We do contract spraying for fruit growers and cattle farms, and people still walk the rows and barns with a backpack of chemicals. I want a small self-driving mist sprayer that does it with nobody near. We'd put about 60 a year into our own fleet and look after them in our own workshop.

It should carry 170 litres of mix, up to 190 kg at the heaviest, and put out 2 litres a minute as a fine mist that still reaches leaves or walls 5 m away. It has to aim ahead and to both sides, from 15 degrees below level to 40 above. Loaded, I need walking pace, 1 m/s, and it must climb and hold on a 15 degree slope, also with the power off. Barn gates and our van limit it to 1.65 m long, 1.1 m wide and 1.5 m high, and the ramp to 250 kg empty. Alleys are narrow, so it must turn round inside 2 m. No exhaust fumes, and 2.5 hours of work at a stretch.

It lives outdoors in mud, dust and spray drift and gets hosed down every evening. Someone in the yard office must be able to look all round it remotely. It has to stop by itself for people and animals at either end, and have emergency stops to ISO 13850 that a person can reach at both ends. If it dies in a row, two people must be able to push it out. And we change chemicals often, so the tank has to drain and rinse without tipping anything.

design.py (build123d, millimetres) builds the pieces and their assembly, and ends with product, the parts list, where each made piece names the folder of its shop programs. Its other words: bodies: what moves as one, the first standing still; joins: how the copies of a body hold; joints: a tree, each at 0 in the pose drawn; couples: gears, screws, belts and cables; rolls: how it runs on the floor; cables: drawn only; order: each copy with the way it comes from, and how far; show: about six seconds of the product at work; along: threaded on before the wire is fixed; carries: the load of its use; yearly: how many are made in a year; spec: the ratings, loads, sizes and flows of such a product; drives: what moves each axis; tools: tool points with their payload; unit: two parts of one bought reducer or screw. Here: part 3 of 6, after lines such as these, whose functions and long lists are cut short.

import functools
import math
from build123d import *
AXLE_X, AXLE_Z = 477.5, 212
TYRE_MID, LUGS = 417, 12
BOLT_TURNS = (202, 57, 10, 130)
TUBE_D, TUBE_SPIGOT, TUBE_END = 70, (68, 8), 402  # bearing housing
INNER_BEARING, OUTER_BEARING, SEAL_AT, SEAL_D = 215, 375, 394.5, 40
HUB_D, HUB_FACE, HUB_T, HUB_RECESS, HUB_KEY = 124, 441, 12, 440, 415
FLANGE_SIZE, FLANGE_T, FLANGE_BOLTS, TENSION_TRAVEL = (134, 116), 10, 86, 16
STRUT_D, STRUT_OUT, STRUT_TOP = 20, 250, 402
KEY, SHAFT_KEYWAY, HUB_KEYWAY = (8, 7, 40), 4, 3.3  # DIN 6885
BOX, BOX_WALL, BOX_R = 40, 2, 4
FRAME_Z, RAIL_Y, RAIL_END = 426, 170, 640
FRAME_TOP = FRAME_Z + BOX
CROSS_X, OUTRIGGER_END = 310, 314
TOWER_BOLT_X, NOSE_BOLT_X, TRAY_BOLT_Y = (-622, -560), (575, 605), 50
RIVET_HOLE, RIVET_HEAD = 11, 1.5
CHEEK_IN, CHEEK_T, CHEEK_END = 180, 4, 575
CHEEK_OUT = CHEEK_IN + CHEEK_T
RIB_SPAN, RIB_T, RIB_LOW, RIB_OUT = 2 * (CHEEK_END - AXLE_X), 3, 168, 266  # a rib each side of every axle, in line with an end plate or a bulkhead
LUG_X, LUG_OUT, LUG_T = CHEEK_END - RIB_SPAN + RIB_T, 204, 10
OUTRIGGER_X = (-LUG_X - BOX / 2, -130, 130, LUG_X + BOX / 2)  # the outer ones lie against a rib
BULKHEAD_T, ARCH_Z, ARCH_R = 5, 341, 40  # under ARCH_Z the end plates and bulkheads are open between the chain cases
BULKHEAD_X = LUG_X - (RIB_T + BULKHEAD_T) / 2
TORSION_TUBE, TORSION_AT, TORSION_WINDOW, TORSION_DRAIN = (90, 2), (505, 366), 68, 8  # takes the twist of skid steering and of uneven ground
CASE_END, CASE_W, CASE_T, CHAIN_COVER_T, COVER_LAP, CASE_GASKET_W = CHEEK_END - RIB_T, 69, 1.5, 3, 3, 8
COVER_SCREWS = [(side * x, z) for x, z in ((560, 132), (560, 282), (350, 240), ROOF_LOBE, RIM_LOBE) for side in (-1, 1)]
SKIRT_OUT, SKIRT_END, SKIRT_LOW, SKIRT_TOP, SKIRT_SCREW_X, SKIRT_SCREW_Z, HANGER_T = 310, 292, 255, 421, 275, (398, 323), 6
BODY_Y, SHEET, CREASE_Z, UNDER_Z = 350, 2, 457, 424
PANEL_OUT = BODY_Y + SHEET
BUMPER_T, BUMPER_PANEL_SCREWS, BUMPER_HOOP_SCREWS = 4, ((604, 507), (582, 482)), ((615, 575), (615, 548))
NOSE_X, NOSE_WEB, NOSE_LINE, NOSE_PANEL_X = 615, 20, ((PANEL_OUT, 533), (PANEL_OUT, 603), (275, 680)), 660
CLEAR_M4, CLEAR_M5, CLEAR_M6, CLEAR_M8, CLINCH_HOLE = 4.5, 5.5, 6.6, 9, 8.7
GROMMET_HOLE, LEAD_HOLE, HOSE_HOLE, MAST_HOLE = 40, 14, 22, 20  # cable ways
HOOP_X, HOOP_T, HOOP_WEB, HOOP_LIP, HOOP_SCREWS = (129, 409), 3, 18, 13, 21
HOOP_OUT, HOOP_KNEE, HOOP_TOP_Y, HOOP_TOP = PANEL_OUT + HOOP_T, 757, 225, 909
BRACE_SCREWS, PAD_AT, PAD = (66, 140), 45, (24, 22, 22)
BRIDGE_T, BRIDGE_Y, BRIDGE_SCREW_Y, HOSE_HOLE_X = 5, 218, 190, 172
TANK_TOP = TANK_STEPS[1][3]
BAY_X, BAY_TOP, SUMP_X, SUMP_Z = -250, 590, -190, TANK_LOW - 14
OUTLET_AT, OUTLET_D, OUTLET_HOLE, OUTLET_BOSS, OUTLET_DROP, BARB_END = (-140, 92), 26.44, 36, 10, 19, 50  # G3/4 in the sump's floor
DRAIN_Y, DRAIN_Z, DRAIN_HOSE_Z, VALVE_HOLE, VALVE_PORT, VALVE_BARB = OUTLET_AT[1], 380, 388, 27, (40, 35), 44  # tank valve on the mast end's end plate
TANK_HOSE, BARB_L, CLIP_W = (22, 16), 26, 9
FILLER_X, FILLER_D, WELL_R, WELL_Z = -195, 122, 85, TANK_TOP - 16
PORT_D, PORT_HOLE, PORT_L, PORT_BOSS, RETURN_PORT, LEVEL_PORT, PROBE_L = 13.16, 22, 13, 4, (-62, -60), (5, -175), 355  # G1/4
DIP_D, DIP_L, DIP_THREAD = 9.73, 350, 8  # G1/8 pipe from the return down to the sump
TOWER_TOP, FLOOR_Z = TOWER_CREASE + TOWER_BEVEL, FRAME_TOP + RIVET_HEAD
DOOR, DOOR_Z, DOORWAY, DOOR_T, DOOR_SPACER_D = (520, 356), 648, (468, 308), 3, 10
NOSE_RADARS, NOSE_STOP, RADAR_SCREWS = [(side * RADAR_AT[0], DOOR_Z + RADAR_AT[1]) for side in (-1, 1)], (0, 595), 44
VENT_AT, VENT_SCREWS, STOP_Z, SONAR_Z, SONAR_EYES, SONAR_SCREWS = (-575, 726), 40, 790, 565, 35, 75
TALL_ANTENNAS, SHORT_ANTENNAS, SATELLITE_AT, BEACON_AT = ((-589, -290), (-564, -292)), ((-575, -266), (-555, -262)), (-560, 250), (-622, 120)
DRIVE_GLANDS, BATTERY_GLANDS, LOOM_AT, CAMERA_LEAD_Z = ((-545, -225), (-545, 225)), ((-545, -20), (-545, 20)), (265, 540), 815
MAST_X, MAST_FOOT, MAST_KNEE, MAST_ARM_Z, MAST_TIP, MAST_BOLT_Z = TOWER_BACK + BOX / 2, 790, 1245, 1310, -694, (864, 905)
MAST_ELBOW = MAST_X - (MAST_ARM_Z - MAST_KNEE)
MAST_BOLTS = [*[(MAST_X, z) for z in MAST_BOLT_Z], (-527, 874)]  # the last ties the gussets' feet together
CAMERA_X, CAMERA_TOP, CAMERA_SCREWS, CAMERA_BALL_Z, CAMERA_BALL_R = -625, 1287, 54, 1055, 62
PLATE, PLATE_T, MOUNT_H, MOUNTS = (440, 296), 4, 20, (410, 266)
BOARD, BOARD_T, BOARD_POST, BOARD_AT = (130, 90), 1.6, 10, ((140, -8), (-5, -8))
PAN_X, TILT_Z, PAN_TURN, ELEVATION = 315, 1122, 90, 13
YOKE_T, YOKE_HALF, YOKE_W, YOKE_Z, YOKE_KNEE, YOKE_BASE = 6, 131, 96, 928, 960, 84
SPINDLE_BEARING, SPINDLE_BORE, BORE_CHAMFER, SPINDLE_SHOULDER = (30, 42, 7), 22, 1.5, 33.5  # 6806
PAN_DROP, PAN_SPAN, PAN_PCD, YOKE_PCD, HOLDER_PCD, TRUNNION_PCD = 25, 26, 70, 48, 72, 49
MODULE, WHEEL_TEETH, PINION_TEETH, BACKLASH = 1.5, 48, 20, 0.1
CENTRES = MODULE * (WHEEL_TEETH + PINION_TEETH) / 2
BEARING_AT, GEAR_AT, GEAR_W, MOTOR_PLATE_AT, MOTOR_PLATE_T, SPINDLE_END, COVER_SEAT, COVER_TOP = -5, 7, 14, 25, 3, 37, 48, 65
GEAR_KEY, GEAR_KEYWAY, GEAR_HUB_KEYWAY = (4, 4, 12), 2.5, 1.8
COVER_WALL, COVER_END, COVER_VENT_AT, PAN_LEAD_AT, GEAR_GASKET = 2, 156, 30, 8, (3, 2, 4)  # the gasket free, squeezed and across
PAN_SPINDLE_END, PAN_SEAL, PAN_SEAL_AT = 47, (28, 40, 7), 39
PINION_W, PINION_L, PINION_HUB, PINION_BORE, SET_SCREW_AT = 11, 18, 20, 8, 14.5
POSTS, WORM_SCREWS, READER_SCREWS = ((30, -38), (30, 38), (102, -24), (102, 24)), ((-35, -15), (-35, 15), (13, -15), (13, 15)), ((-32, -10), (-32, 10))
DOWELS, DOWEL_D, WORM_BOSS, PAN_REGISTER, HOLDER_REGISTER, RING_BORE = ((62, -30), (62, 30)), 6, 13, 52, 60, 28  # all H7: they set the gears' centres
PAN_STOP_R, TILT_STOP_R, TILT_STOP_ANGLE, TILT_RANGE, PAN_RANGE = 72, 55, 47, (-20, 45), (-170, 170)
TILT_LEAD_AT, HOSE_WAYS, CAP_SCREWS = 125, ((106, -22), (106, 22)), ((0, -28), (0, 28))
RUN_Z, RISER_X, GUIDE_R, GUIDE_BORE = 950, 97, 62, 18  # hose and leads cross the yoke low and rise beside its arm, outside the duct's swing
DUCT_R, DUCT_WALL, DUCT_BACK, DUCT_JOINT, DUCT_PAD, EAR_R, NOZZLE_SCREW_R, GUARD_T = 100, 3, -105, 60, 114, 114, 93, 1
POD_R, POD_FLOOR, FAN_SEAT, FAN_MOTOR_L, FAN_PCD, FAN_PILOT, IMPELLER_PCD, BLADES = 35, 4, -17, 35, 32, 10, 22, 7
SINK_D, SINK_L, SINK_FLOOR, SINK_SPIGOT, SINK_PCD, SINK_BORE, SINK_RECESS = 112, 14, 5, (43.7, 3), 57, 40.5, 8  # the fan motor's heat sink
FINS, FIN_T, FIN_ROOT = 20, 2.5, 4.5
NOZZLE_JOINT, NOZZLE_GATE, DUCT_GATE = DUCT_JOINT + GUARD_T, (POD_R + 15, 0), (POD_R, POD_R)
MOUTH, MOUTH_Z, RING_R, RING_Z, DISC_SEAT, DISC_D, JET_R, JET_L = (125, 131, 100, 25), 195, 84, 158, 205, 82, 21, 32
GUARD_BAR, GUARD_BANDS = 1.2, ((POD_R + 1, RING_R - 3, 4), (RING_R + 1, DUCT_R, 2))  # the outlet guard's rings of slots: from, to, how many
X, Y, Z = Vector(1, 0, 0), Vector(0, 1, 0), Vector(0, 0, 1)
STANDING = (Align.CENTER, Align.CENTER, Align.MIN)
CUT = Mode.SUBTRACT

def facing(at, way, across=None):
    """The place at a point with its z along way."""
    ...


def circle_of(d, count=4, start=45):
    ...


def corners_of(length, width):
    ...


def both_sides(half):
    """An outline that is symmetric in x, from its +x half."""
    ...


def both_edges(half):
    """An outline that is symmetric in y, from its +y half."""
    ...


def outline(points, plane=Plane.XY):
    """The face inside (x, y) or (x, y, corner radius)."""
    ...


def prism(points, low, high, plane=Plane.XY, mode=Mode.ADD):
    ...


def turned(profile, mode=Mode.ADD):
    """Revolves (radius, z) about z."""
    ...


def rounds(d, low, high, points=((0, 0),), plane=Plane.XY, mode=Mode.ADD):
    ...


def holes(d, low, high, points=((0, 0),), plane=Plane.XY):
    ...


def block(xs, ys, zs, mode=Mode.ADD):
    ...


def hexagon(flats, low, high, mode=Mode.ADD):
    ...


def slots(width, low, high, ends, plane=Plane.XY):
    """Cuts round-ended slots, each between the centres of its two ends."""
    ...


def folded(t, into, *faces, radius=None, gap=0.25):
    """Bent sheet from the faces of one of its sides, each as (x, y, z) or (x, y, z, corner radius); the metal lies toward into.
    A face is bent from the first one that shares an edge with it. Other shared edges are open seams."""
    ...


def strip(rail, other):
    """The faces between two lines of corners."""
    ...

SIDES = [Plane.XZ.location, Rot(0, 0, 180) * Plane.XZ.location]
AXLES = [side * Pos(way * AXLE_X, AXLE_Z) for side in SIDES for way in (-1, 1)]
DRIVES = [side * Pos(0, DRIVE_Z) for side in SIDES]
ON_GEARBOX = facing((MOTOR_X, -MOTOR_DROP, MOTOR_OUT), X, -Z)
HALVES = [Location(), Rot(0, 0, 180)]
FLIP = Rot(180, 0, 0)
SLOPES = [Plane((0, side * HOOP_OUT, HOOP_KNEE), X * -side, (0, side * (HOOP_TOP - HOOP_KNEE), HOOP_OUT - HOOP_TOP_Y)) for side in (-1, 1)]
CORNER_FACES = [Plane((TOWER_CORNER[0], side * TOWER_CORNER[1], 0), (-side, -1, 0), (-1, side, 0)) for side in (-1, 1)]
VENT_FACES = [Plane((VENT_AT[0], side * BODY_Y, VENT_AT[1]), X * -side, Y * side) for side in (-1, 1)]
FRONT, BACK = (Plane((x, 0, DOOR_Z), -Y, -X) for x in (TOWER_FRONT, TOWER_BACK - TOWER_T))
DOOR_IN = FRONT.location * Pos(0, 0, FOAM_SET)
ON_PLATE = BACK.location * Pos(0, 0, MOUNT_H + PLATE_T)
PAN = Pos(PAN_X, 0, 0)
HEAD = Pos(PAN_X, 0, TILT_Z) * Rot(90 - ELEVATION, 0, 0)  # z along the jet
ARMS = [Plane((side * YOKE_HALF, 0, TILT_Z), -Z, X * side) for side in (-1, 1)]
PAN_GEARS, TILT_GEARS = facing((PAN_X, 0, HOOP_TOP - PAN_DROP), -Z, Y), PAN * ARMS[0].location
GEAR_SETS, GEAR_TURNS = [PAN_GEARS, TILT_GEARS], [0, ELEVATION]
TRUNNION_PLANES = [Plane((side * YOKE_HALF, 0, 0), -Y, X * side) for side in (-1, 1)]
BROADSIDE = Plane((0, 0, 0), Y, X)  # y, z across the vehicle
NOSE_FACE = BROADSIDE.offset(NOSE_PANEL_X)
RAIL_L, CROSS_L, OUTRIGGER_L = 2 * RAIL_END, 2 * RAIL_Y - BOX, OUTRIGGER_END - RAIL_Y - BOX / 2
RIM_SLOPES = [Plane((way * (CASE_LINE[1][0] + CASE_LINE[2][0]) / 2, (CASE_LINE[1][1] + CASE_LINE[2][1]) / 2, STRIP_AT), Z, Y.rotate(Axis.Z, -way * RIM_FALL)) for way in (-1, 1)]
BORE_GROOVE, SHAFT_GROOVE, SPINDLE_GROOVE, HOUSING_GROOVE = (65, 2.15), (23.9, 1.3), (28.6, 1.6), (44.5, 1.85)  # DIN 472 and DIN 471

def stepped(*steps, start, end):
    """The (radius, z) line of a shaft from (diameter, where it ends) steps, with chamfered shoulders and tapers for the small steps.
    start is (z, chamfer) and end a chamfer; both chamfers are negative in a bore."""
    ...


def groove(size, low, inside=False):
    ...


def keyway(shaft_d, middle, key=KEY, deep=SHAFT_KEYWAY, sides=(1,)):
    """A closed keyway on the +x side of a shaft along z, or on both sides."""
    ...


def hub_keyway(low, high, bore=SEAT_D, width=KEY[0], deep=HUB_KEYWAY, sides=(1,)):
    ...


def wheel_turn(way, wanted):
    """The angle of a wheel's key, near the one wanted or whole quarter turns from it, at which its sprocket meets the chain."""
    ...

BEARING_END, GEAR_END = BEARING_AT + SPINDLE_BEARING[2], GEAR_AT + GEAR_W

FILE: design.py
UPPER_BEARING, PAN_FLANGE, YOKE_SEAT, TRUNNION_SEAT = BEARING_AT - PAN_SPAN, -PAN_DROP - BRIDGE_T, HOOP_TOP - PAN_DROP - YOKE_Z, DUCT_PAD - YOKE_HALF
JOURNAL, LIP_D, RING_AT = SPINDLE_BEARING[0] - 0.01, 38, MOTOR_PLATE_AT + MOTOR_PLATE_T + 1
RING_SEAT = RING_BORE - 0.02  # the encoder ring stops on the journal's shoulder; its zero is taught at the stop pin
PAN_HOUSING_OUTSIDE = stepped((52, PAN_FLANGE - 5), (84, PAN_FLANGE), (PAN_REGISTER - 0.03, BEARING_END + 2), start=(UPPER_BEARING - 6, 0.5), end=0.5)
PAN_HOUSING_INSIDE = stepped((SPINDLE_BEARING[1] - 0.02, BEARING_END), (LIP_D, BEARING_END + 2), start=(UPPER_BEARING - 6, -0.5), end=-0.3)
HOLDER_OUTSIDE = stepped((HOLDER_REGISTER - 0.03, 0), (82, BEARING_END + 2), start=(BEARING_AT - 4, 0.5), end=0.5)
HOLDER_INSIDE = stepped((SPINDLE_BEARING[1], BEARING_END), (LIP_D, BEARING_END + 2), start=(BEARING_AT - 4, -0.5), end=-0.3)
PAN_SPINDLE = stepped((29.8, YOKE_SEAT), (62, YOKE_SEAT + 6), (SPINDLE_SHOULDER, UPPER_BEARING), (JOURNAL, RING_AT), (RING_SEAT, PAN_SPINDLE_END), start=(YOKE_SEAT - YOKE_T, 0.5), end=0.5)
DRIVE_TRUNNION, FREE_TRUNNION = (stepped((29.8, TRUNNION_SEAT), (57, TRUNNION_SEAT + 4), (SPINDLE_SHOULDER, BEARING_AT), *end, start=(TRUNNION_SEAT - 3, 0.5), end=0.5)
                                 for end in ([(JOURNAL, RING_AT), (RING_SEAT, SPINDLE_END)], [(JOURNAL, GEAR_AT + 4)]))
SPACER_BORE, GEAR_SPACER_L, PAN_SPACER_L = 30.2, GEAR_AT - BEARING_END, PAN_SPAN - SPINDLE_BEARING[2]


def make_pan_housing():
    with BuildPart() as housing:
        turned([*PAN_HOUSING_OUTSIDE, *PAN_HOUSING_INSIDE[::-1]])
        groove(HOUSING_GROOVE, UPPER_BEARING - HOUSING_GROOVE[1], inside=True)
        holes(CLEAR_M5, PAN_FLANGE - 5, PAN_FLANGE, circle_of(PAN_PCD, 4, 0))
    return housing.part


def make_bearing_holder():
    with BuildPart() as holder:
        turned([*HOLDER_OUTSIDE, *HOLDER_INSIDE[::-1]])
        groove(HOUSING_GROOVE, BEARING_AT - HOUSING_GROOVE[1], inside=True)
        holes(CLEAR_M4, 0, BEARING_END + 2, circle_of(HOLDER_PCD))
    return holder.part


def cable_bore(line):
    """The bore of a spindle, chamfered at both ends to spare the hose and leads."""
    return stepped((SPINDLE_BORE, line[-1][1]), start=(line[0][1], -BORE_CHAMFER), end=-BORE_CHAMFER)


def hollow_spindle(line):
    geared = line[-1][1] > GEAR_END
    turned([*line, *cable_bore(line)[::-1]])
    groove(SPINDLE_GROOVE, GEAR_END if geared else GEAR_AT)
    if geared:
        keyway(SPINDLE_BEARING[0], GEAR_AT + GEAR_W / 2, GEAR_KEY, GEAR_KEYWAY)


def make_pan_spindle():
    with BuildPart() as spindle:
        hollow_spindle(PAN_SPINDLE)
        holes(5, YOKE_SEAT, YOKE_SEAT + 6, circle_of(YOKE_PCD))
    return spindle.part


def trunnion(line):
    with BuildPart() as pivot:
        hollow_spindle(line)
        holes(CLEAR_M4, TRUNNION_SEAT, TRUNNION_SEAT + 4, circle_of(TRUNNION_PCD))
    return pivot.part


def make_drive_trunnion():
    return trunnion(DRIVE_TRUNNION)


def make_free_trunnion():
    return trunnion(FREE_TRUNNION)


def make_gear_spacer():
    return make_sleeve(SPINDLE_SHOULDER, SPACER_BORE, GEAR_SPACER_L)


def make_pan_spacer():
    return make_sleeve(SPINDLE_SHOULDER, SPACER_BORE, PAN_SPACER_L)


def spur_teeth(teeth, width):
    """An involute gear of 20 degrees with a tooth along +x."""
    pitch, involute = MODULE * teeth / 2, lambda angle: math.tan(angle) - angle
    base, root, tip = pitch * math.cos(math.radians(20)), pitch - 1.25 * MODULE, pitch + MODULE
    half = lambda r: (math.pi * MODULE / 2 - BACKLASH) / (2 * pitch) + involute(math.radians(20)) - involute(math.acos(min(base / r, 1)))
    radii, edges = [root + (tip - root) * k / 5 for k in range(6)], []
    for k in range(teeth):
        at = lambda r, angle: Vector(r, 0).rotate(Axis.Z, math.degrees(angle) + 360 * k / teeth)
        rising, falling = [at(r, -half(r)) for r in radii], [at(r, half(r)) for r in radii[::-1]]
        edges += [Edge.make_spline(rising), Edge.make_line(rising[-1], falling[0]), Edge.make_spline(falling), Edge.make_line(falling[-1], at(root, 2 * math.pi / teeth - half(root)))]
    extrude(Face(Wire(edges)), width, dir=Z)


def make_gear_wheel():
    with BuildPart() as wheel:
        spur_teeth(WHEEL_TEETH, GEAR_W)
        holes(SPINDLE_BEARING[0], 0, GEAR_W)
        turned([(0, 0), (SPINDLE_BEARING[0] / 2 + 0.3, 0), (SPINDLE_BEARING[0] / 2, 0.3), (0, 0.3)], CUT)
        hub_keyway(0, GEAR_W, SPINDLE_BEARING[0], GEAR_KEY[0], GEAR_HUB_KEYWAY)
    return wheel.part


def make_pinion():
    with BuildPart() as pinion:
        spur_teeth(PINION_TEETH, PINION_W)
        rounds(PINION_HUB, 0, PINION_L)
        holes(PINION_BORE, 0, PINION_L)
        holes(4, 0, 11, [(0, SET_SCREW_AT)], BROADSIDE)
    return pinion.part


def drive_outline(back):
    """The outline of a gear cover, set in by back."""
    half = YOKE_W / 2 - back
    return both_edges([(-half, half, half - 0.1), (44, half, 40), (COVER_END - back, 27 - back, 20 - back)])


WORM_HOLES = [(CENTRES - u, v) for u, v in WORM_SCREWS]


def make_motor_plate():
    with BuildPart() as plate:
        prism(both_edges([(-42, 44, 43), (42, 44, 20), (110, 30, 6)]), 0, MOTOR_PLATE_T)
        holes(50, 0, MOTOR_PLATE_T)  # passes over the encoder ring
        holes(WORM_BOSS, 0, MOTOR_PLATE_T, [(CENTRES, 0)])
        holes(DOWEL_D, 0, MOTOR_PLATE_T, DOWELS)
        holes(CLEAR_M4, 0, MOTOR_PLATE_T, [*POSTS, *WORM_HOLES])
        holes(3, 0, MOTOR_PLATE_T, READER_SCREWS)
    return plate.part


def gear_cover(wall, cable_way):
    """It seats on its four standoffs, and its rim presses a gasket on the wall. With a cable way, the spindle leaves it through a shaft seal, into a trough for hose and leads."""
    seal_end = PAN_SEAL_AT + PAN_SEAL[2]
    trough = lambda half: both_edges([(-60, half), (half, half, half - 0.1)])
    with BuildPart() as cover:
        prism(drive_outline(0), wall + GEAR_GASKET[1], COVER_TOP)
        fillet(cover.faces().sort_by(Axis.Z)[-1].edges(), 18)
        with BuildPart(mode=CUT) as room:
            prism(drive_outline(COVER_WALL), wall, COVER_TOP - COVER_WALL)
            fillet(room.faces().sort_by(Axis.Z)[-1].edges(), 18 - COVER_WALL)
            holes(13, COVER_SEAT, COVER_TOP, POSTS)  # leaves the screw bosses
            if cable_way:  # leaves the trough's walls and the seal's boss
                prism(trough(15 + COVER_WALL), seal_end, COVER_TOP, mode=CUT)
                holes(PAN_SEAL[1] + 6, PAN_SEAL_AT - 0.5, seal_end + COVER_WALL)
        holes(9, COVER_SEAT + 3, COVER_TOP, POSTS)
        holes(CLEAR_M4, COVER_SEAT, COVER_SEAT + 3, POSTS)
        holes(LEAD_HOLE, COVER_END - 4, COVER_END, [(0, COVER_VENT_AT), *[(0, PAN_LEAD_AT)] * cable_way], BROADSIDE)
        if cable_way:
            prism(trough(15), seal_end + COVER_WALL, COVER_TOP, mode=CUT)
            turned([(0, PAN_SEAL_AT - 0.5), (PAN_SEAL[1] / 2 + 0.5, PAN_SEAL_AT - 0.5), (PAN_SEAL[1] / 2, PAN_SEAL_AT), (PAN_SEAL[1] / 2, seal_end), (0, seal_end)], CUT)
            holes(PAN_SEAL[0] + 1.6, seal_end, seal_end + COVER_WALL)
    return cover.part


def make_pan_gear_cover():
    return gear_cover(-PAN_DROP, True)


def make_tilt_gear_cover():
    return gear_cover(0, False)


def make_gear_cover_gasket():
    with BuildPart() as gasket:
        prism(drive_outline(0), 0, GEAR_GASKET[0])
        prism(drive_outline(GEAR_GASKET[2]), 0, GEAR_GASKET[0], mode=CUT)
    return gasket.part


def make_worm_motor():
    with BuildPart() as motor:
        prism([(-40, -20, 3), (18, -20, 3), (18, 20, 3), (-40, 20, 3)], -33, 0)
        rounds(WORM_BOSS - 0.03, 0, 2)
        rounds(31.5, -92, -40, [(0, -16.5)], BROADSIDE)
        rounds(12.6, -96, -92, [(0, -16.5)], BROADSIDE)
        holes(8.1, -33, 2)
        holes(4, -6, 0, WORM_SCREWS)
    return motor.part


def make_worm_motor_shaft():
    with BuildPart() as shaft:
        rounds(7.98, -33, 15)
        block((3, 5), (-4, 4), (3, 15), CUT)
    return shaft.part


def make_encoder_ring():
    with BuildPart() as ring:
        rounds(48, 0, 7)
        holes(RING_BORE + 0.02, 0, 7)
    return ring.part


def make_encoder_reader():
    with BuildPart() as reader:
        block((-38, -24.5), (-15, 15), (0, 8))
        holes(3.4, 0, 8, READER_SCREWS)
    return reader.part


TILT_STOPS = [p for side in (-1, 1) for p in circle_of(2 * TILT_STOP_R, 1, side * TILT_STOP_ANGLE)]


def make_yoke():
    half, top = YOKE_W / 2, TILT_Z + YOKE_W / 2
    line = both_sides([(YOKE_HALF, top, half - 0.1), (YOKE_HALF, YOKE_KNEE), (YOKE_BASE, YOKE_Z)])
    with BuildPart() as yoke:
        add(folded(YOKE_T, -X, *strip(*[[(x, y, z, *corner) for x, z, *corner in line] for y in (-half, half)]), radius=10))
        holes(30, YOKE_Z, YOKE_Z + YOKE_T)
        holes(CLEAR_M5, YOKE_Z, YOKE_Z + YOKE_T, circle_of(YOKE_PCD))
        holes(4, YOKE_Z, YOKE_Z + YOKE_T, CAP_SCREWS)
        holes(5, YOKE_Z, YOKE_Z + YOKE_T, [(PAN_STOP_R, 0)])
        for arm, play, thread, tapped in zip(ARMS, (0, 0.4), (4, 5), (POSTS, TILT_STOPS)):  # the free arm's holder finds its place on the trunnion
            holes(HOLDER_REGISTER + play, -YOKE_T, 0, plane=arm)
            holes(4, -YOKE_T, 0, circle_of(HOLDER_PCD), arm)
            holes(thread, -YOKE_T, 0, tapped, arm)
        holes(DOWEL_D, -YOKE_T, 0, DOWELS, ARMS[0])
        holes(HOSE_HOLE, -YOKE_T, 0, HOSE_WAYS, ARMS[1])
        slots(14, -YOKE_T, 0, [((u + 24, v), (u + 30, v)) for u, v in HOSE_WAYS], ARMS[1])
        holes(LEAD_HOLE, -YOKE_T, 0, [(TILT_LEAD_AT, 0)], ARMS[0])
    return yoke.part


def make_pedestal_cap():
    """The eye on its arm holds hose and leads down, under the duct's swing."""
    high, r = RUN_Z - YOKE_Z - YOKE_T, GUIDE_BORE / 2
    run = Vector(RISER_X, HOSE_WAYS[0][1]).normalized()
    along = Plane((0, 0, 0), Z.cross(run), run)
    with BuildPart(mode=Mode.PRIVATE) as eye:
        prism(both_sides([(r + 3, 0), (r + 3, high + r + 3, r + 2.9)]), GUIDE_R - 4, GUIDE_R + 4, along)
        holes(GUIDE_BORE, GUIDE_R - 4, GUIDE_R + 4, [(0, high)], along)
        fillet(eye.edges().filter_by(GeomType.CIRCLE).filter_by(lambda edge: edge.is_closed), 1.5)
        prism(both_sides([(r + 3, 0), (r + 3, 4)]), 35, GUIDE_R - 4, along)
    with BuildPart() as cap:
        turned([(15, 0), (37, 0), (37, 32, 1), (34.5, 32), (34.5, 3), (15, 3)])
        for z in (12, 22):
            groove((72.4, 1.5), z)
        holes(11, 0, 3, circle_of(YOKE_PCD))  # round the yoke's screws
        holes(CLEAR_M4, 0, 3, CAP_SCREWS)
        slots(26, -40, -20, [((0, 17), (0, 40))], BROADSIDE)  # tilt lead
        slots(26, 20, 40, [((0, 17), (0, 40))], along)  # hose, fan and disc leads
        add(eye.part)
    return cap.part


# ---------------------------------------------------------------- Fan cannon
NOZZLE_SCREWS, GUARD_EARS, INSERT_D, INSERT_L = circle_of(2 * NOZZLE_SCREW_R, 4, 67.5), circle_of(2 * EAR_R), 5.6, 8  # the hole for an M4 heat-set insert
OUTSIDE_R, INLET_R, BOSS_D, BOSS_L, DRAFT = DUCT_R + DUCT_WALL, DUCT_R + 9, 11.4, 13, math.tan(math.radians(0.6))


def drafted(d, root, tip, points=((0, 0),), plane=Plane.XY, mode=Mode.ADD):
    """Round bosses, or with CUT core pins, that widen from d at the tip to the root."""
    with Locations(*[plane.location * Pos(x, y, root) * (FLIP if tip < root else Location()) for x, y in points]):
        Cone(d / 2 + DRAFT * abs(tip - root), d / 2, abs(tip - root), align=STANDING, mode=mode)


def webs(t, root, tip, start, end, count, first):
    """Radial webs between two radii, which thicken from t at the tip to the root."""
    with BuildPart(mode=Mode.PRIVATE) as web:
        prism(both_sides([(t / 2, tip), (t / 2 + DRAFT * abs(tip - root), root)]), start, end, BROADSIDE)
    return [Rot(0, 0, first + 360 * k / count) * web.part for k in range(count)]


def duct_body(back):
    """The barrel and its rounded inlet, set in by back."""
    r, rear = OUTSIDE_R - back, DUCT_BACK + DUCT_WALL - back
    with BuildPart(mode=Mode.PRIVATE) as body:
        turned([(0, DUCT_JOINT), (r, DUCT_JOINT), (r + DRAFT * (DUCT_JOINT - rear), rear + 0.2 * (back == 0), 3 + back), (INLET_R, rear), (INLET_R, DUCT_BACK - back), (0, DUCT_BACK - back)])
    return body.part

def pod_and_struts(wall):
    """The fan motor's pod, and the two channels that take hose and leads from the trunnions into it. With a wall, their inside."""
    r, rise = SPINDLE_BORE / 2 + 0.5 + DUCT_WALL - wall, DUCT_JOINT * DRAFT
    with BuildPart(mode=Mode.PRIVATE) as body:
        prism(both_sides([(r + rise, DUCT_JOINT), (r - r * DRAFT, -r, r - 0.5)]), -OUTSIDE_R, OUTSIDE_R, BROADSIDE)
        drafted(2 * (DUCT_R - 1) + (0 if wall else 5), DUCT_JOINT, -30, mode=Mode.INTERSECT)
        drafted(2 * (POD_R - wall), DUCT_JOINT, FAN_SEAT + POD_FLOOR * (wall > 0))
    return body.part


def trunnion_hub(stop):
    """A ring for the trunnion's spigot and four insert bosses; with a stop, also the post that meets the stop pins."""
    root, angle = TRUNNION_SEAT - 36, sum(TILT_RANGE) / 2
    with BuildPart(mode=Mode.PRIVATE) as hub:
        drafted(35, root, TRUNNION_SEAT)
        drafted(BOSS_D, root, TRUNNION_SEAT, circle_of(TRUNNION_PCD))
        add(webs(2.2, root, TRUNNION_SEAT, 16, TRUNNION_PCD / 2, 4, 45))
        if stop:
            drafted(12, root, -YOKE_T - 3, circle_of(2 * TILT_STOP_R, 1, angle))
            add(webs(2.2, root, TRUNNION_SEAT, 16, TILT_STOP_R, 1, angle))
            drafted(6.5, -YOKE_T - 3, root, circle_of(2 * TILT_STOP_R, 1, angle), mode=CUT)
        drafted(29.3, TRUNNION_SEAT, root, mode=CUT)
        holes(INSERT_D, root, TRUNNION_SEAT, circle_of(TRUNNION_PCD))
    return hub.part


def make_fan_duct():
    with BuildPart() as duct:
        add(duct_body(0))
        add([plane.location * trunnion_hub(stop) for plane, stop in zip(TRUNNION_PLANES, (False, True))])
        rounds(15, DUCT_BACK, DUCT_BACK + DUCT_WALL, GUARD_EARS)
        drafted(BOSS_D, DUCT_BACK, DUCT_BACK + BOSS_L, GUARD_EARS)
        add(duct_body(DUCT_WALL), mode=CUT)
        add(pod_and_struts(0))
        for count, first in ((4, 45), (2, 90)):  # stator vanes
            add(webs(2.2, DUCT_JOINT, 0, POD_R - 1, DUCT_R + 1.5, count, first))
        drafted(BOSS_D, DUCT_JOINT, DUCT_JOINT - BOSS_L, NOZZLE_SCREWS)
        add(webs(2.2, DUCT_JOINT, DUCT_JOINT - BOSS_L, NOZZLE_SCREW_R, DUCT_R + 1.5, 4, 67.5))
        add(pod_and_struts(DUCT_WALL), mode=CUT)
        for plane in TRUNNION_PLANES:
            drafted(SPINDLE_BORE - 0.5, TRUNNION_SEAT, TRUNNION_SEAT - 20, plane=plane, mode=CUT)
        drafted(BOSS_D - 1, FAN_SEAT, FAN_SEAT + BOSS_L, circle_of(SINK_PCD))
        drafted(SINK_SPIGOT[0] + 0.4, FAN_SEAT, FAN_SEAT + POD_FLOOR, mode=CUT)
        holes(INSERT_D, FAN_SEAT, FAN_SEAT + INSERT_L + 2, circle_of(SINK_PCD))
        holes(INSERT_D, DUCT_JOINT - INSERT_L - 2, DUCT_JOINT, NOZZLE_SCREWS)
        holes(INSERT_D, DUCT_BACK, DUCT_BACK + INSERT_L + 2, GUARD_EARS)
    return duct.part


def nozzle_body(back):
    """From the round duct to the diamond mouth, set in by back."""
    flank, flat, side_r, corner_r = MOUTH

    def diamond(z, less):
        tip, top = (flank - less) * math.sqrt(2), flat - less
        return outline([(tip, 0, side_r - less), *both_sides([(tip - top, top, corner_r - less)]), (-tip, 0, side_r - less), *both_sides([(top - tip, -top, corner_r - less)])], Plane.XY.offset(z)).outer_wire()

    sections = [diamond(145, back + 4), diamond(MOUTH_Z, back)]
    on_circle = lambda p: Vector(p.X, p.Y).normalized() * (OUTSIDE_R - back) + Z * NOZZLE_JOINT
    circle = Wire([Edge.make_three_point_arc(*(on_circle(edge @ t) for t in (0, 0.5, 1))) for edge in sections[0].edges()])
    return Solid.make_loft([circle, *sections], ruled=True)


POD_KNEE, POD_JOINT_R = RING_Z + 10, POD_R + DRAFT * (DUCT_JOINT - FAN_SEAT)
NOZZLE_POD = [(0, NOZZLE_JOINT), (POD_JOINT_R, NOZZLE_JOINT), (POD_R - 0.5, POD_KNEE), (31, DISC_SEAT + 20), (29, DISC_SEAT + 20), (28.7, DISC_SEAT), (0, DISC_SEAT)]
NOZZLE_POD_INSIDE = [(0, NOZZLE_JOINT), (POD_JOINT_R - DUCT_WALL, NOZZLE_JOINT), (POD_R - 0.5 - DUCT_WALL, POD_KNEE), (29.5, DISC_SEAT - POD_FLOOR), (0, DISC_SEAT - POD_FLOOR)]


def make_nozzle():
    spread = DRAFT * (RING_Z - NOZZLE_JOINT)
    with BuildPart(mode=Mode.PRIVATE) as vanes:
        turned([(RING_R - 1.8, RING_Z), (RING_R, RING_Z), (RING_R + spread, NOZZLE_JOINT), (RING_R - 1.8 - spread, NOZZLE_JOINT)])
        add(webs(1.8, NOZZLE_JOINT, RING_Z, POD_R - 2, 150, 4, 0))
        add(webs(1.8, NOZZLE_JOINT, RING_Z - 8, RING_R - 1, 150, 4, 45))
        add(webs(14, NOZZLE_JOINT, NOZZLE_JOINT + DUCT_WALL, RING_R - 1, 150, 4, 67.5))  # screw lugs
        add(nozzle_body(DUCT_WALL / 2), mode=Mode.INTERSECT)
    with BuildPart() as nozzle:
        add(nozzle_body(0))
        add(nozzle_body(DUCT_WALL), mode=CUT)
        add(vanes.part)
        turned(NOZZLE_POD)
        turned(NOZZLE_POD_INSIDE, CUT)
        prism(both_sides([(3, DISC_SEAT), (3.5, DISC_SEAT + 20)]), 27, 33, Plane.XZ, CUT)  # drains the drips
        holes(3.4, DISC_SEAT - POD_FLOOR, DISC_SEAT, DISC_MOTOR_SCREWS)
        holes(6.4, DISC_SEAT - POD_FLOOR, DISC_SEAT, [(0, -JET_R), (0, 0)])  # jet and motor lead
        holes(CLEAR_M4, NOZZLE_JOINT, NOZZLE_JOINT + DUCT_WALL, NOZZLE_SCREWS)
    return nozzle.part


DISC_MOTOR_SCREWS, DISC_MOTOR_L, DISC_STUD = circle_of(16, 2, 0) + circle_of(19, 2, 90), 25, 21
DISC_BACK, DISC_FRONT = [(11, 0), (11, 10), (DISC_D / 2, 10), (DISC_D / 2, 15)], [(DISC_D / 2 - 3, 15), (30, 12.5)]  # the liquid spreads over the flat back


def make_atomiser_disc():
    with BuildPart() as disc:
        turned([(3, 0), *DISC_BACK, *DISC_FRONT, (3, DISC_FRONT[-1][1])])
    return disc.part


SINK_OUTSIDE = stepped((SINK_D, SINK_L), (SINK_SPIGOT[0], SINK_L + SINK_SPIGOT[1]), start=(0, 0.3), end=0.4)
GAP_HALF = math.pi / FINS
GAP_CENTRE = (FIN_ROOT + FIN_T / 2) / math.sin(GAP_HALF)


def fin_flank(run):
    """A point on the flank of the gap along +x, so far out from its round root."""
    return GAP_CENTRE - FIN_ROOT * math.sin(GAP_HALF) + run * math.cos(GAP_HALF), FIN_ROOT * math.cos(GAP_HALF) + run * math.sin(GAP_HALF)


def make_heat_sink():
    """Carries the fan motor, metal to metal, and gives its heat to the air behind the impeller."""
    with BuildSketch() as gap:
        Polygon(*both_edges([fin_flank(0), fin_flank(SINK_D / 4)])[::-1], align=None)
        with Locations((GAP_CENTRE, 0)):
            Circle(FIN_ROOT)
    with BuildPart() as sink:
        turned([(0, 0), *SINK_OUTSIDE, (0, SINK_OUTSIDE[-1][1])])
        with BuildSketch(), PolarLocations(0, FINS):
            add(gap.sketch)
        extrude(amount=SINK_L, mode=CUT)
        holes(SINK_BORE, SINK_FLOOR, SINK_OUTSIDE[-1][1])
        holes(14, 0, SINK_FLOOR)  # the motor's lead
        holes(CLEAR_M4, 0, SINK_L, circle_of(FAN_PCD) + circle_of(SINK_PCD))
        holes(8, 0, SINK_RECESS, circle_of(SINK_PCD))
    return sink.part


def make_impeller():
    """Centred by its reamed bore, and balanced on the motor's rotor to G6.3 with putty inside its hub."""
    with BuildPart(mode=Mode.PRIVATE) as blade:
        for r, chord, angle in ((POD_R - 7, 32, 52), (65, 40, 32), (DUCT_R, 44, 22)):
            with BuildSketch(BROADSIDE.offset(r)), Locations((0, 16)):
                SlotOverall(chord, 3.5, rotation=-angle)
        loft()
        rounds(2 * DUCT_R - 2, 0, 40, mode=Mode.INTERSECT)
    with BuildPart() as impeller:
        turned([(0, 0), (POD_R, 0), (POD_R, 32, 2), (0, 32)])
        with PolarLocations(0, BLADES):
            add(blade.part)
        holes(2 * POD_R - 5, 5, 32)
        holes(10, 0, 5, circle_of(46, 6))  # cooling air for the motor
        holes(FAN_PILOT, 0, 5)
        holes(CLEAR_M4, 0, 5, circle_of(IMPELLER_PCD))
    return impeller.part


def make_intake_guard():
    field = [p for p in ((11.2 * (i + j % 2 / 2), 9.7 * j) for i in range(-9, 9) for j in range(-9, 10)) if math.hypot(*p) < DUCT_R - 3]
    with BuildPart() as guard:
        with BuildSketch():
            Circle(INLET_R)
            with Locations(*GUARD_EARS):
                Circle(7)
                Circle(CLEAR_M4 / 2, mode=CUT)
            with Locations(*field):
                Circle(5, mode=CUT)
        extrude(amount=GUARD_T)
    return guard.part


def make_outlet_guard():
    """Keeps a hand in the mouth from the impeller, 100 mm behind it, and closes the duct's two cable channels. Its wide bars lie behind the nozzle's ring and vanes."""
    with BuildSketch() as openings:
        for start, end, count in GUARD_BANDS:
            pitch = (end - start + GUARD_BAR) / count
            for k in range(count, 0, -1):
                with BuildSketch(mode=Mode.PRIVATE) as ring:
                    Circle(start + k * pitch - GUARD_BAR)
                    Circle(start + (k - 1) * pitch, mode=CUT)
                add(ring.sketch)
        Rectangle(2 * OUTSIDE_R, 32, mode=CUT)  # over the channels
        for angle, width in ((45, 3), (67.5, GUARD_BAR), (90, 3), (112.5, GUARD_BAR), (135, 3)):
            Rectangle(2 * OUTSIDE_R, width, rotation=angle, mode=CUT)
        with PolarLocations(NOZZLE_SCREW_R, 4, 67.5):  # under the nozzle's lugs
            Rectangle(2 * (NOZZLE_SCREW_R - RING_R + 1), 14, mode=CUT)
        with Locations(DUCT_GATE):
            Circle(4 + GUARD_BAR, mode=CUT)
    with BuildPart() as guard:
        with BuildSketch():
            Circle(OUTSIDE_R)
            Circle(POD_R - 2, mode=CUT)
            with Locations(*NOZZLE_SCREWS):
                Circle(CLEAR_M4 / 2, mode=CUT)
            with Locations(NOZZLE_GATE, DUCT_GATE):  # clear of the stubs of both sprues
                Circle(4, mode=CUT)
            add(openings.sketch, mode=CUT)
        extrude(amount=GUARD_T)
    return guard.part


def make_outrunner_base(d, length, screws, thread):
    with BuildPart() as base:
        rounds(d - 2, 0, 1.5 * thread)
        rounds(d - 6.5, 0, length - 1.5 * thread - 2)
        holes(thread, 0, 2 * thread, screws)
        holes(d / 6 + 0.2, 1, length)
    return base.part


def make_outrunner_bell(d, length, thread, stud, screws=()):
    with BuildPart() as bell:
        rounds(d, 1.5 * thread + 0.5, length - 1)
        rounds(d / 2, length - 1, length)
        holes(d - 6, 0, length - 1.5 * thread - 1.7)
        rounds(d / 6, 1.3, length - 1)
        rounds(stud[0], length, length + stud[1])
        if screws:
            holes(thread, length - 6, length, screws)
    return bell.part


def make_feed_jet():
    with BuildPart() as jet:
        rounds(4.5, -24, -14)  # barb
        rounds(6, -14, 0)
        hexagon(8, 0, 4)
        turned([(0, 4), (3, 4), (2, JET_L), (0, JET_L)])
        holes(2, -24, JET_L)
    return jet.part


# ---------------------------------------------------------------- Standard parts
BUTTON_HEADS, CAP_HEADS, FLANGE_HEADS = {3: (5.7, 1.65), 4: (7.6, 2.2), 5: (9.5, 2.75), 6: (10.5, 3.3), 8: (14, 4.4)}, {3: 5.5, 4: 7, 5: 8.5, 6: 10, 8: 13}, {10: (22.3, 15, 9.2), 12: (26.6, 16, 11.5)}
THREAD_PITCH = {3: 0.5, 4: 0.7, 5: 0.8, 6: 1, 8: 1.25, 10: 1.5, 12: 1.75}


def shank(d, length):
    return [(0, -length), (0.4 * d, -length), (d / 2, 0.1 * d - length), (d / 2, 0)]


@functools.cache
def make_button_screw(d, length):  # ISO 7380
    head, high = BUTTON_HEADS[d]
    with BuildPart() as screw:
        turned([*shank(d, length), (head / 2, 0), (head / 2, 0.15 * high), (0.4 * head, 0.6 * high), (0.22 * head, high), (0, high)])
        hexagon(0.6 * d, 0.4 * high, high, CUT)
    return screw.part


@functools.cache
def make_cap_screw(d, length):  # ISO 4762
    with BuildPart() as screw:
        turned([*shank(d, length), (CAP_HEADS[d] / 2, 0), (CAP_HEADS[d] / 2, 0.9 * d), (CAP_HEADS[d] / 2 - 0.1 * d, d), (0, d)])
        hexagon(0.78 * d, 0.45 * d, d, CUT)
    return screw.part


@functools.cache
def make_flange_bolt(d, length):  # DIN 6921
    flange, flats, high = FLANGE_HEADS[d]
    with BuildPart() as bolt:
        turned([*shank(d, length), (flange / 2, 0), (flange / 2, 0.15 * d), (flats / 2 - 1, 0.35 * d), (0, 0.35 * d)])
        hexagon(flats, 0.1 * d, high)
    return bolt.part


def make_hex_bolt(d, length, flats=13, high=5.3):  # ISO 4017
    with BuildPart() as bolt:
        turned([*shank(d, length), (0, 0)])
        hexagon(flats, 0, high)
    return bolt.part


def make_set_screw(d, length):  # ISO 4026
    with BuildPart() as screw:
        turned([*shank(d, length), (0, 0)])
        hexagon(d / 2, -0.6 * d, 0, CUT)
    return screw.part


@functools.cache
def make_nut(d, flats, high, collar=0):
    with BuildPart() as nut:
        hexagon(flats, 0, high)
        if collar:
            rounds(0.92 * flats, high, high + collar)
        holes(d, 0, high + collar)
    return nut.part


def make_clinch_nut():
    with BuildPart() as nut:
        turned([(3, -0.9), (CLINCH_HOLE / 2, -0.9), (CLINCH_HOLE / 2, 0), (5.5, 0), (5.5, 4), (3, 4)])
    return nut.part


def make_rivet_nut():
    with BuildPart() as nut:
        turned([(4, -16.5), (RIVET_HOLE / 2, -16.5), (RIVET_HOLE / 2, 0), (8, 0), (8, RIVET_HEAD), (4.1, RIVET_HEAD), (4.1, -8.5), (4, -8.5)])
    return nut.part


def make_insert():
    with BuildPart() as insert:
        rounds(INSERT_D, -INSERT_L, 0)
        holes(4, -INSERT_L, 0)
    return insert.part


def make_standoff(d, flats, length, stud=0):
    with BuildPart() as standoff:
        hexagon(flats, 0, length)
        holes(d, length - min(2.5 * d, length - 2), length)
        if stud:
            rounds(d, -stud, 0)
        else:
            holes(d, 0, 2.5 * d)
    return standoff.part


def make_rubber_mount():
    with BuildPart() as mount:
        rounds(20, 0, MOUNT_H)
        holes(6, 0, 7.5)
        holes(6, MOUNT_H - 7.5, MOUNT_H)
    return mount.part


def make_sleeve(d, bore, length):
    with BuildPart() as sleeve:
        rounds(d, 0, length)
        holes(bore, 0, length)
    return sleeve.part


def make_cable_bush(closed=False):
    r = SPINDLE_BORE / 2 + (0.4 if closed else 0.2)
    with BuildPart() as bush:
        turned([(10, -11), (r - 0.5, -11), (r, -10), (r, 0), (13.5, 0), (13.5, 1), *([(0, 1), (0, -1), (10, -1)] if closed else [(10, 1, 0.8)])])
    return bush.part


def make_gland(thread, thread_l, flats, high, bore):
    with BuildPart() as gland:
        rounds(thread, -thread_l, 0)
        turned([(0, 0), (0.48 * flats, 0), (0.48 * flats, high, 0.18 * flats), (0, high)])
        hexagon(flats, 1, 0.24 * high)
        hexagon(flats, 0.28 * high, 0.64 * high)  # dome nut
        holes(bore, -thread_l, high)
    return gland.part


def make_grommet(hole, bore_d, panel):
    r, bore, lip = hole / 2, bore_d / 2, hole / 2 + (hole - bore_d) / 5
    with BuildPart() as grommet:
        turned([(bore, 2), (lip + 1, 2, 1), (lip + 1, 0), (r, 0), (r, -panel), (lip, -panel), (lip, -panel - 0.5), (r - 0.3, -panel - 2.5), (bore, -panel - 2.5)])
    return grommet.part


def make_blanking_plug(hole, panel):
    r = hole / 2
    with BuildPart() as blank:
        turned([(0, 2), (r + 3, 2, 1), (r + 3, 0), (r, 0), (r, -panel), (r + 1.2, -panel), (r + 1.2, -panel - 0.5), (r - 0.3, -panel - 2.5), (r - 2.5, -panel - 2.5), (r - 2.5, 0), (0, 0)])
    return blank.part


def make_drain(panel):
    with BuildPart() as drain:
        add(make_grommet(LEAD_HOLE, 8, panel))
        turned([(4, -panel - 2), (5.5, -panel - 2), (2, -16), (0.5, -16)])  # its lips open outward only
    return drain.part


def make_dowel(length):  # ISO 2338
    with BuildPart() as dowel:
        rounds(DOWEL_D, 0, length)
        chamfer(dowel.edges().filter_by(GeomType.CIRCLE), 0.4)
    return dowel.part


@functools.cache
def make_bearing_ring(size, outer):
    bore, outside, width = size
    race = bore + 0.32 * (outside - bore)
    with BuildPart() as ring:
        rounds(outside if outer else race, 0, width)
        holes(race + 0.5 if outer else bore, 0, width)
    return ring.part


def make_shaft_seal(shaft, bore):
    r, out = shaft / 2, bore / 2
    with BuildPart() as seal:
        turned([(out, 0), (out, 7), (out - 3, 7), (out - 3, 2), (r + 2.2, 2), (r + 2.2, 6.5), (r, 5), (r + 1.4, 1.8), (r, 0.6), (r + 1.5, 0)])
    return seal.part


def make_key(size):
    with BuildPart() as key:
        with BuildSketch():
            SlotOverall(size[2], size[0])
        extrude(amount=size[1])
    return key.part


def make_circlip(groove_d, t, width, gap, inside=False, lugs=True):
    """DIN 471, or inside DIN 472, as it sits in its groove."""
    way, r = -1 if inside else 1, groove_d / 2
    with BuildPart() as clip:
        with BuildSketch():
            Circle(max(r, r + way * width))
            Circle(min(r, r + way * width), mode=CUT)
            if lugs:
                with Locations(*[(side * (gap / 2 + 2.2), -r - way * width * 0.75 + 0.6) for side in (-1, 1)]):
                    Circle(2.1)
                    Circle(1, mode=CUT)
            with Locations((0, -r)):
                Rectangle(gap, 4 * width, mode=CUT)
        extrude(amount=t)
    return clip.part


# ---------------------------------------------------------------- Where the copies stand
def on(frames, points=((0, 0),), z=0, turn=Location()):
    """Places at (x, y) points and height z in one frame, or in each of a list of frames."""
    frames = frames if isinstance(frames, list) else [frames]
    return [(frame.location if isinstance(frame, Plane) else frame) * Pos(x, y, z) * turn for frame in frames for x, y in points]


def on_sides(points, out, turn=Location()):
    """The same (x, z) points on the near and the far side."""
    return [side * Pos(way * x, z, out) * turn for side, way in zip(SIDES, (1, -1)) for x, z in points]


def with_hoops(points, z, turn=Location()):
    return [place for slope, way in zip(SLOPES, (1, -1)) for place in on(slope, [(way * x, s) for x, s in points], z, turn)]


def in_keyway(shafts, d, z, deep=SHAFT_KEYWAY):
    return [shaft * facing((d / 2 - deep, 0, z), X, Z) for shaft in shafts]


HERE, QUARTER, WAYS, TUBE_Z = Location(), Rot(0, 0, 90), (-1, 1), FRAME_Z + BOX / 2
KEY_TURNS = [wheel_turn(way, wanted) for way, wanted in zip(WAYS * 2, BOLT_TURNS)]
SHAFTS = [axle * Rot(0, 0, turn) for axle, turn in zip(AXLES, KEY_TURNS)]
RIMS = [shaft * Location((0, 0, TYRE_MID), (0, 0, 90 * round((wanted - turn) / 90))) for shaft, turn, wanted in zip(SHAFTS, KEY_TURNS, BOLT_TURNS)]
KEYED = [shaft * half for shaft in SHAFTS for half in HALVES]
DRIVE_SHAFTS, MOTORS = on(DRIVES, turn=QUARTER), on(DRIVES, turn=ON_GEARBOX)
DECK_BOLTS = {name: [(x, side * RAIL_Y) for x in xs for side in WAYS] for name, xs in (("tower", TOWER_BOLT_X), ("nose", NOSE_BOLT_X))}
TRAY_BOLTS = corners_of(2 * CROSS_X, 2 * TRAY_BOLT_Y)
CAMERA, FILLER, OUTLET = Pos(CAMERA_X, 0, CAMERA_TOP), Pos(FILLER_X, 0, WELL_Z), facing((*OUTLET_AT, SUMP_Z), -Z, -X)
TANK_VALVE, STOP_POST_X = facing((-CHEEK_END, DRAIN_Y, DRAIN_Z), -X, Y), BAY_X - PAD[2]
CASES, DIP_FOOT = on(SIDES, z=CHEEK_IN), Pos(*RETURN_PORT, TANK_TOP + PORT_BOSS - PORT_L + DIP_THREAD - DIP_L)
STRIPS, CLIP_AT = [case * slope.location for case in CASES for slope in RIM_SLOPES], BARB_L - 3 - CLIP_W / 2
SONAR_HOLES, VENT_HOLES = [(0, SONAR_Z + way * SONAR_SCREWS / 2) for way in WAYS], corners_of(VENT_SCREWS, VENT_SCREWS)
STOPS = [CORNER_FACES[0].location * Pos(0, STOP_Z), NOSE_FACE.location * Pos(*NOSE_STOP)]
TRUNNIONS, YOKE_ARMS = [HEAD * plane.location for plane in TRUNNION_PLANES], [PAN * arm.location for arm in ARMS]
SPINDLES = [gears * Rot(0, 0, turn) for gears, turn in zip(GEAR_SETS, GEAR_TURNS)]
PINIONS = [gears * Location((CENTRES, 0, GEAR_AT - 0.5), (0, 0, (180 - turn * WHEEL_TEETH) / PINION_TEETH)) for gears, turn in zip(GEAR_SETS, GEAR_TURNS)]
PLATE_TOP = MOTOR_PLATE_AT + MOTOR_PLATE_T
SINK = HEAD * Pos(0, 0, FAN_SEAT - SINK_L)
FAN, IMPELLER, DISC_MOTOR = SINK * FLIP, SINK * Pos(0, 0, -FAN_MOTOR_L - 5), HEAD * Pos(0, 0, DISC_SEAT)
WHEEL_BEARINGS = [axle * Pos(0, 0, z) for z in (INNER_BEARING, OUTER_BEARING) for axle in AXLES]
SPINDLE_BEARINGS = [PAN_GEARS * Pos(0, 0, UPPER_BEARING), *on([PAN_GEARS, *YOKE_ARMS], z=BEARING_AT)]
ANTENNAS = [*TALL_ANTENNAS, *SHORT_ANTENNAS, SATELLITE_AT]
GLANDS, LOOM = on(HERE, DRIVE_GLANDS, FLOOR_Z + SHEET) + on(HERE, BATTERY_GLANDS, FLOOR_Z, FLIP), BACK.location * Pos(-LOOM_AT[0], LOOM_AT[1] - DOOR_Z)

# Made pieces: material, finish, places
GREY, BLACK, PLASTIC = "#737c79 paint", "#17181a paint", "#1b1b1d plastic"
S235, S355, DC01, EPDM, ALU, ALU_SHEET = "mild steel S235", "structural steel S355", "steel DC01", "rubber EPDM", "aluminium 6061-T6", "aluminium 5052-H32"
FOAM = "foam"  # closed-cell CR, which bears weather, grease and chain oil
STAINLESS, STAINLESS_BAR = "stainless steel 304", "stainless steel 303"
MADE = {
    "Frame rail": (S355, BLACK, [facing((0, side * RAIL_Y, TUBE_Z), X, Y) for side in WAYS]),
    "Cross tube": (S235, BLACK, [facing((way * CROSS_X, 0, TUBE_Z), Y, X) for way in WAYS]),
    "Torsion tube": (S235, BLACK, [facing((TORSION_AT[0], 0, TORSION_AT[1]), Y, -Z)]),
    "Outrigger": (S235, BLACK, on(SIDES, [(x, TUBE_Z) for x in OUTRIGGER_X], OUTRIGGER_END - OUTRIGGER_L / 2)),
    "Cheek": (S235, BLACK, CASES),
    "Chain case rim": (DC01, BLACK, CASES),
    "Chain case roof": (DC01, BLACK, CASES),
    "Cover spacer": (S235, BLACK, on(CASES, COVER_SCREWS, -CASE_W)),
    "End plate": (S235, BLACK, [half * BROADSIDE.offset(CASE_END).location for half in HALVES]),
    "Bulkhead": (S235, BLACK, [half * BROADSIDE.offset(BULKHEAD_X).location for half in HALVES]),
    "Axle pad": (S235, BLACK, [axle * half * Pos(0, FLANGE_BOLTS / 2, CHEEK_IN - FLANGE_T) for axle in AXLES for half in HALVES]),
    "Axle rib": (S235, BLACK, [side * facing((way * AXLE_X + x, 0, 0), -X, Z) for side in SIDES for way in WAYS for x in (RIB_T - RIB_SPAN / 2, RIB_SPAN / 2)]),
    "Strut bracket": (S235, BLACK, [half * facing((way * AXLE_X, 0, STRUT_TOP), Z, -X) for half in HALVES for way in WAYS]),
    "Tension lug": (S235, BLACK, [side * facing((way * LUG_X, AXLE_Z, LUG_OUT), X * way, Y * way) for side in SIDES for way in WAYS]),
    "Skirt hanger": (S235, BLACK, on(SIDES, [(way * SKIRT_SCREW_X, 0) for way in WAYS], SKIRT_OUT - SHEET - HANGER_T)),
    "Near cradle rail": (DC01, BLACK, SIDES[:1]),
    "Far cradle rail": (DC01, BLACK, SIDES[1:]),
    "Chin": (DC01, BLACK, [HERE]),
    "Pump shelf": (S235, BLACK, on(HERE, z=ARCH_Z)),
    "Stop post": (S235, BLACK, [facing((STOP_POST_X - BOX / 2, side * RAIL_Y, FRAME_TOP + BOX / 2), Y, X) for side in WAYS]),
    "Chain cover": (ALU_SHEET, BLACK, on(CASES, z=-CASE_W - CHAIN_COVER_T)),
    "Chain case gasket": (FOAM, "black rubber", on(CASES, z=-CASE_W)),
    "Wear strip": ("acetal (POM)", "black plastic", on(STRIPS, z=CASE_T)),
    "Battery tray": (ALU_SHEET, BLACK, [HERE]),
    "Skirt": (ALU_SHEET, BLACK, on(SIDES, z=SKIRT_OUT)),
    "Axle tube": (S355, "zinc steel", AXLES),
    "Axle flange": (S235, "zinc steel", on(AXLES, z=CHEEK_OUT)),
    "Axle strut": (S235, "zinc steel", on(AXLES, turn=facing((0, TUBE_D / 2, STRUT_OUT), Y, X))),
    "Wheel shaft": ("alloy steel 42CrMo4", "blackened steel", SHAFTS),
    "Drive shaft": ("alloy steel 42CrMo4", "blackened steel", DRIVE_SHAFTS),
    "Drive bearing housing": (ALU, "aluminium", DRIVES),
    "Wheel hub": ("steel C45", "blackened steel", SHAFTS),
    "Hub washer": (S235, "blackened steel", on(SHAFTS, z=HUB_RECESS)),
    "Near side panel": (DC01, GREY, SIDES[:1]),
    "Far side panel": (DC01, GREY, SIDES[1:]),
    "Bumper bracket": (S235, "#566474 paint", [SIDES[0] * Pos(0, 0, out) for out in (PANEL_OUT, -PANEL_OUT - BUMPER_T)]),
    "Nose hoop": (DC01, GREY, [Pos(NOSE_X, 0, 0)]),
    "Nose panel": (ALU_SHEET, BLACK, [HERE]),
    "Hoop": (S235, GREY, [Pos(x, 0, 0) for x in HOOP_X]),
    "Hoop brace": (ALU_SHEET, GREY, [SLOPES[0].location, SLOPES[1].location * Location((0, 0, SHEET), (0, 180, 0))]),
    "Hoop pad": (EPDM, "black rubber", with_hoops([(x, PAD_AT) for x in HOOP_X], -HOOP_T, FLIP)),
    "Tank pad": (EPDM, "black rubber", on(HERE, [(135, side * RAIL_Y) for side in WAYS], FRAME_TOP)),
    "Stop pad": (EPDM, "black rubber", on(BROADSIDE, [(side * RAIL_Y, FRAME_TOP + BOX / 2 + BOX_R) for side in WAYS], STOP_POST_X)),
    "Bridge": (ALU_SHEET, BLACK, on(HERE, z=HOOP_TOP)),
    "Tank": ("HDPE", "#f1f1ec plastic", [HERE]),
    "Tower shell": (DC01, GREY, [HERE]),
    "Tower back": (DC01, GREY, on(BACK)),
    "Tower floor": (DC01, GREY, on(HERE, z=FLOOR_Z)),
    "Tower cap": (DC01, GREY, [HERE]),
    "Mast gusset": (S235, GREY, [SIDES[0] * Pos(0, 0, out) for out in (BOX / 2, -BOX / 2 - HOOP_T)]),
    "Tower door": (ALU_SHEET, GREY, [DOOR_IN]),
    "Door gasket": (FOAM, "black rubber", on(FRONT)),
    "Equipment plate": (ALU_SHEET, "aluminium", [ON_PLATE]),
    "Controller board": ("FR4", "#1d6b3a plastic", on(ON_PLATE, BOARD_AT, BOARD_POST)),
    "Vent screen": (STAINLESS, "stainless steel", on(VENT_FACES)),
    "Stop guard": ("PA12", "#e8b514 plastic", STOPS),
    "Mast post": (S235, "#3a4042 paint", [Pos(MAST_X, 0, MAST_FOOT)]),
    "Mast sleeve": (S235, "#3a4042 paint", on(SIDES[0], MAST_BOLTS, -BOX / 2)),
    "Mast cover": (ALU_SHEET, GREY, on_sides([(MAST_X, 0)], BOX / 2)),
    "Mast knee": (S235, "#3a4042 paint", [facing((MAST_X, 0, MAST_KNEE), Z - X, Z + X)]),
    "Mast arm": (S235, "#3a4042 paint", [facing((MAST_ELBOW, 0, MAST_ARM_Z), -X, Z)]),
    "Camera plate": (S235, "#3a4042 paint", [CAMERA]),
    "Pan housing": (ALU, "#202022 paint", [PAN_GEARS]),
    "Bearing holder": (ALU, "#202022 paint", YOKE_ARMS),
    "Pan spindle": (STAINLESS_BAR, "stainless steel", [PAN_GEARS]),
    "Drive trunnion": (STAINLESS_BAR, "stainless steel", TRUNNIONS[:1]),
    "Free trunnion": (STAINLESS_BAR, "stainless steel", TRUNNIONS[1:]),
    "Gear spacer": (STAINLESS_BAR, "stainless steel", on([*SPINDLES, TRUNNIONS[1]], z=BEARING_END)),
    "Pan spacer": (STAINLESS_BAR, "stainless steel", on(PAN_GEARS, z=BEARING_AT - PAN_SPACER_L)),
    "Gear wheel": ("steel C45", "blackened steel", on(SPINDLES, z=GEAR_AT)),
    "Pinion": ("steel C45", "blackened steel", PINIONS),
    "Motor plate": (ALU_SHEET, "aluminium", on(GEAR_SETS, z=MOTOR_PLATE_AT)),
    "Pan gear cover": ("PA12", BLACK, [PAN_GEARS]),
    "Tilt gear cover": ("PA12", BLACK, [TILT_GEARS]),
    "Gear cover gasket": (FOAM, "black rubber", [PAN_GEARS * Pos(0, 0, -PAN_DROP), TILT_GEARS]),
    "Yoke": (ALU_SHEET, BLACK, [PAN]),
    "Pedestal cap": ("PA12", PLASTIC, on(PAN, z=YOKE_Z + YOKE_T)),
    "Fan duct": ("PP-GF30", PLASTIC, [HEAD]),
    "Nozzle": ("PP-GF30", PLASTIC, [HEAD]),
    "Heat sink": (ALU, "aluminium", [SINK]),
    "Impeller": ("PA12", PLASTIC, [IMPELLER]),
    "Intake guard": (STAINLESS, BLACK, on(HEAD, z=DUCT_BACK - GUARD_T)),
    "Outlet guard": (STAINLESS, BLACK, on(HEAD, z=DUCT_JOINT)),
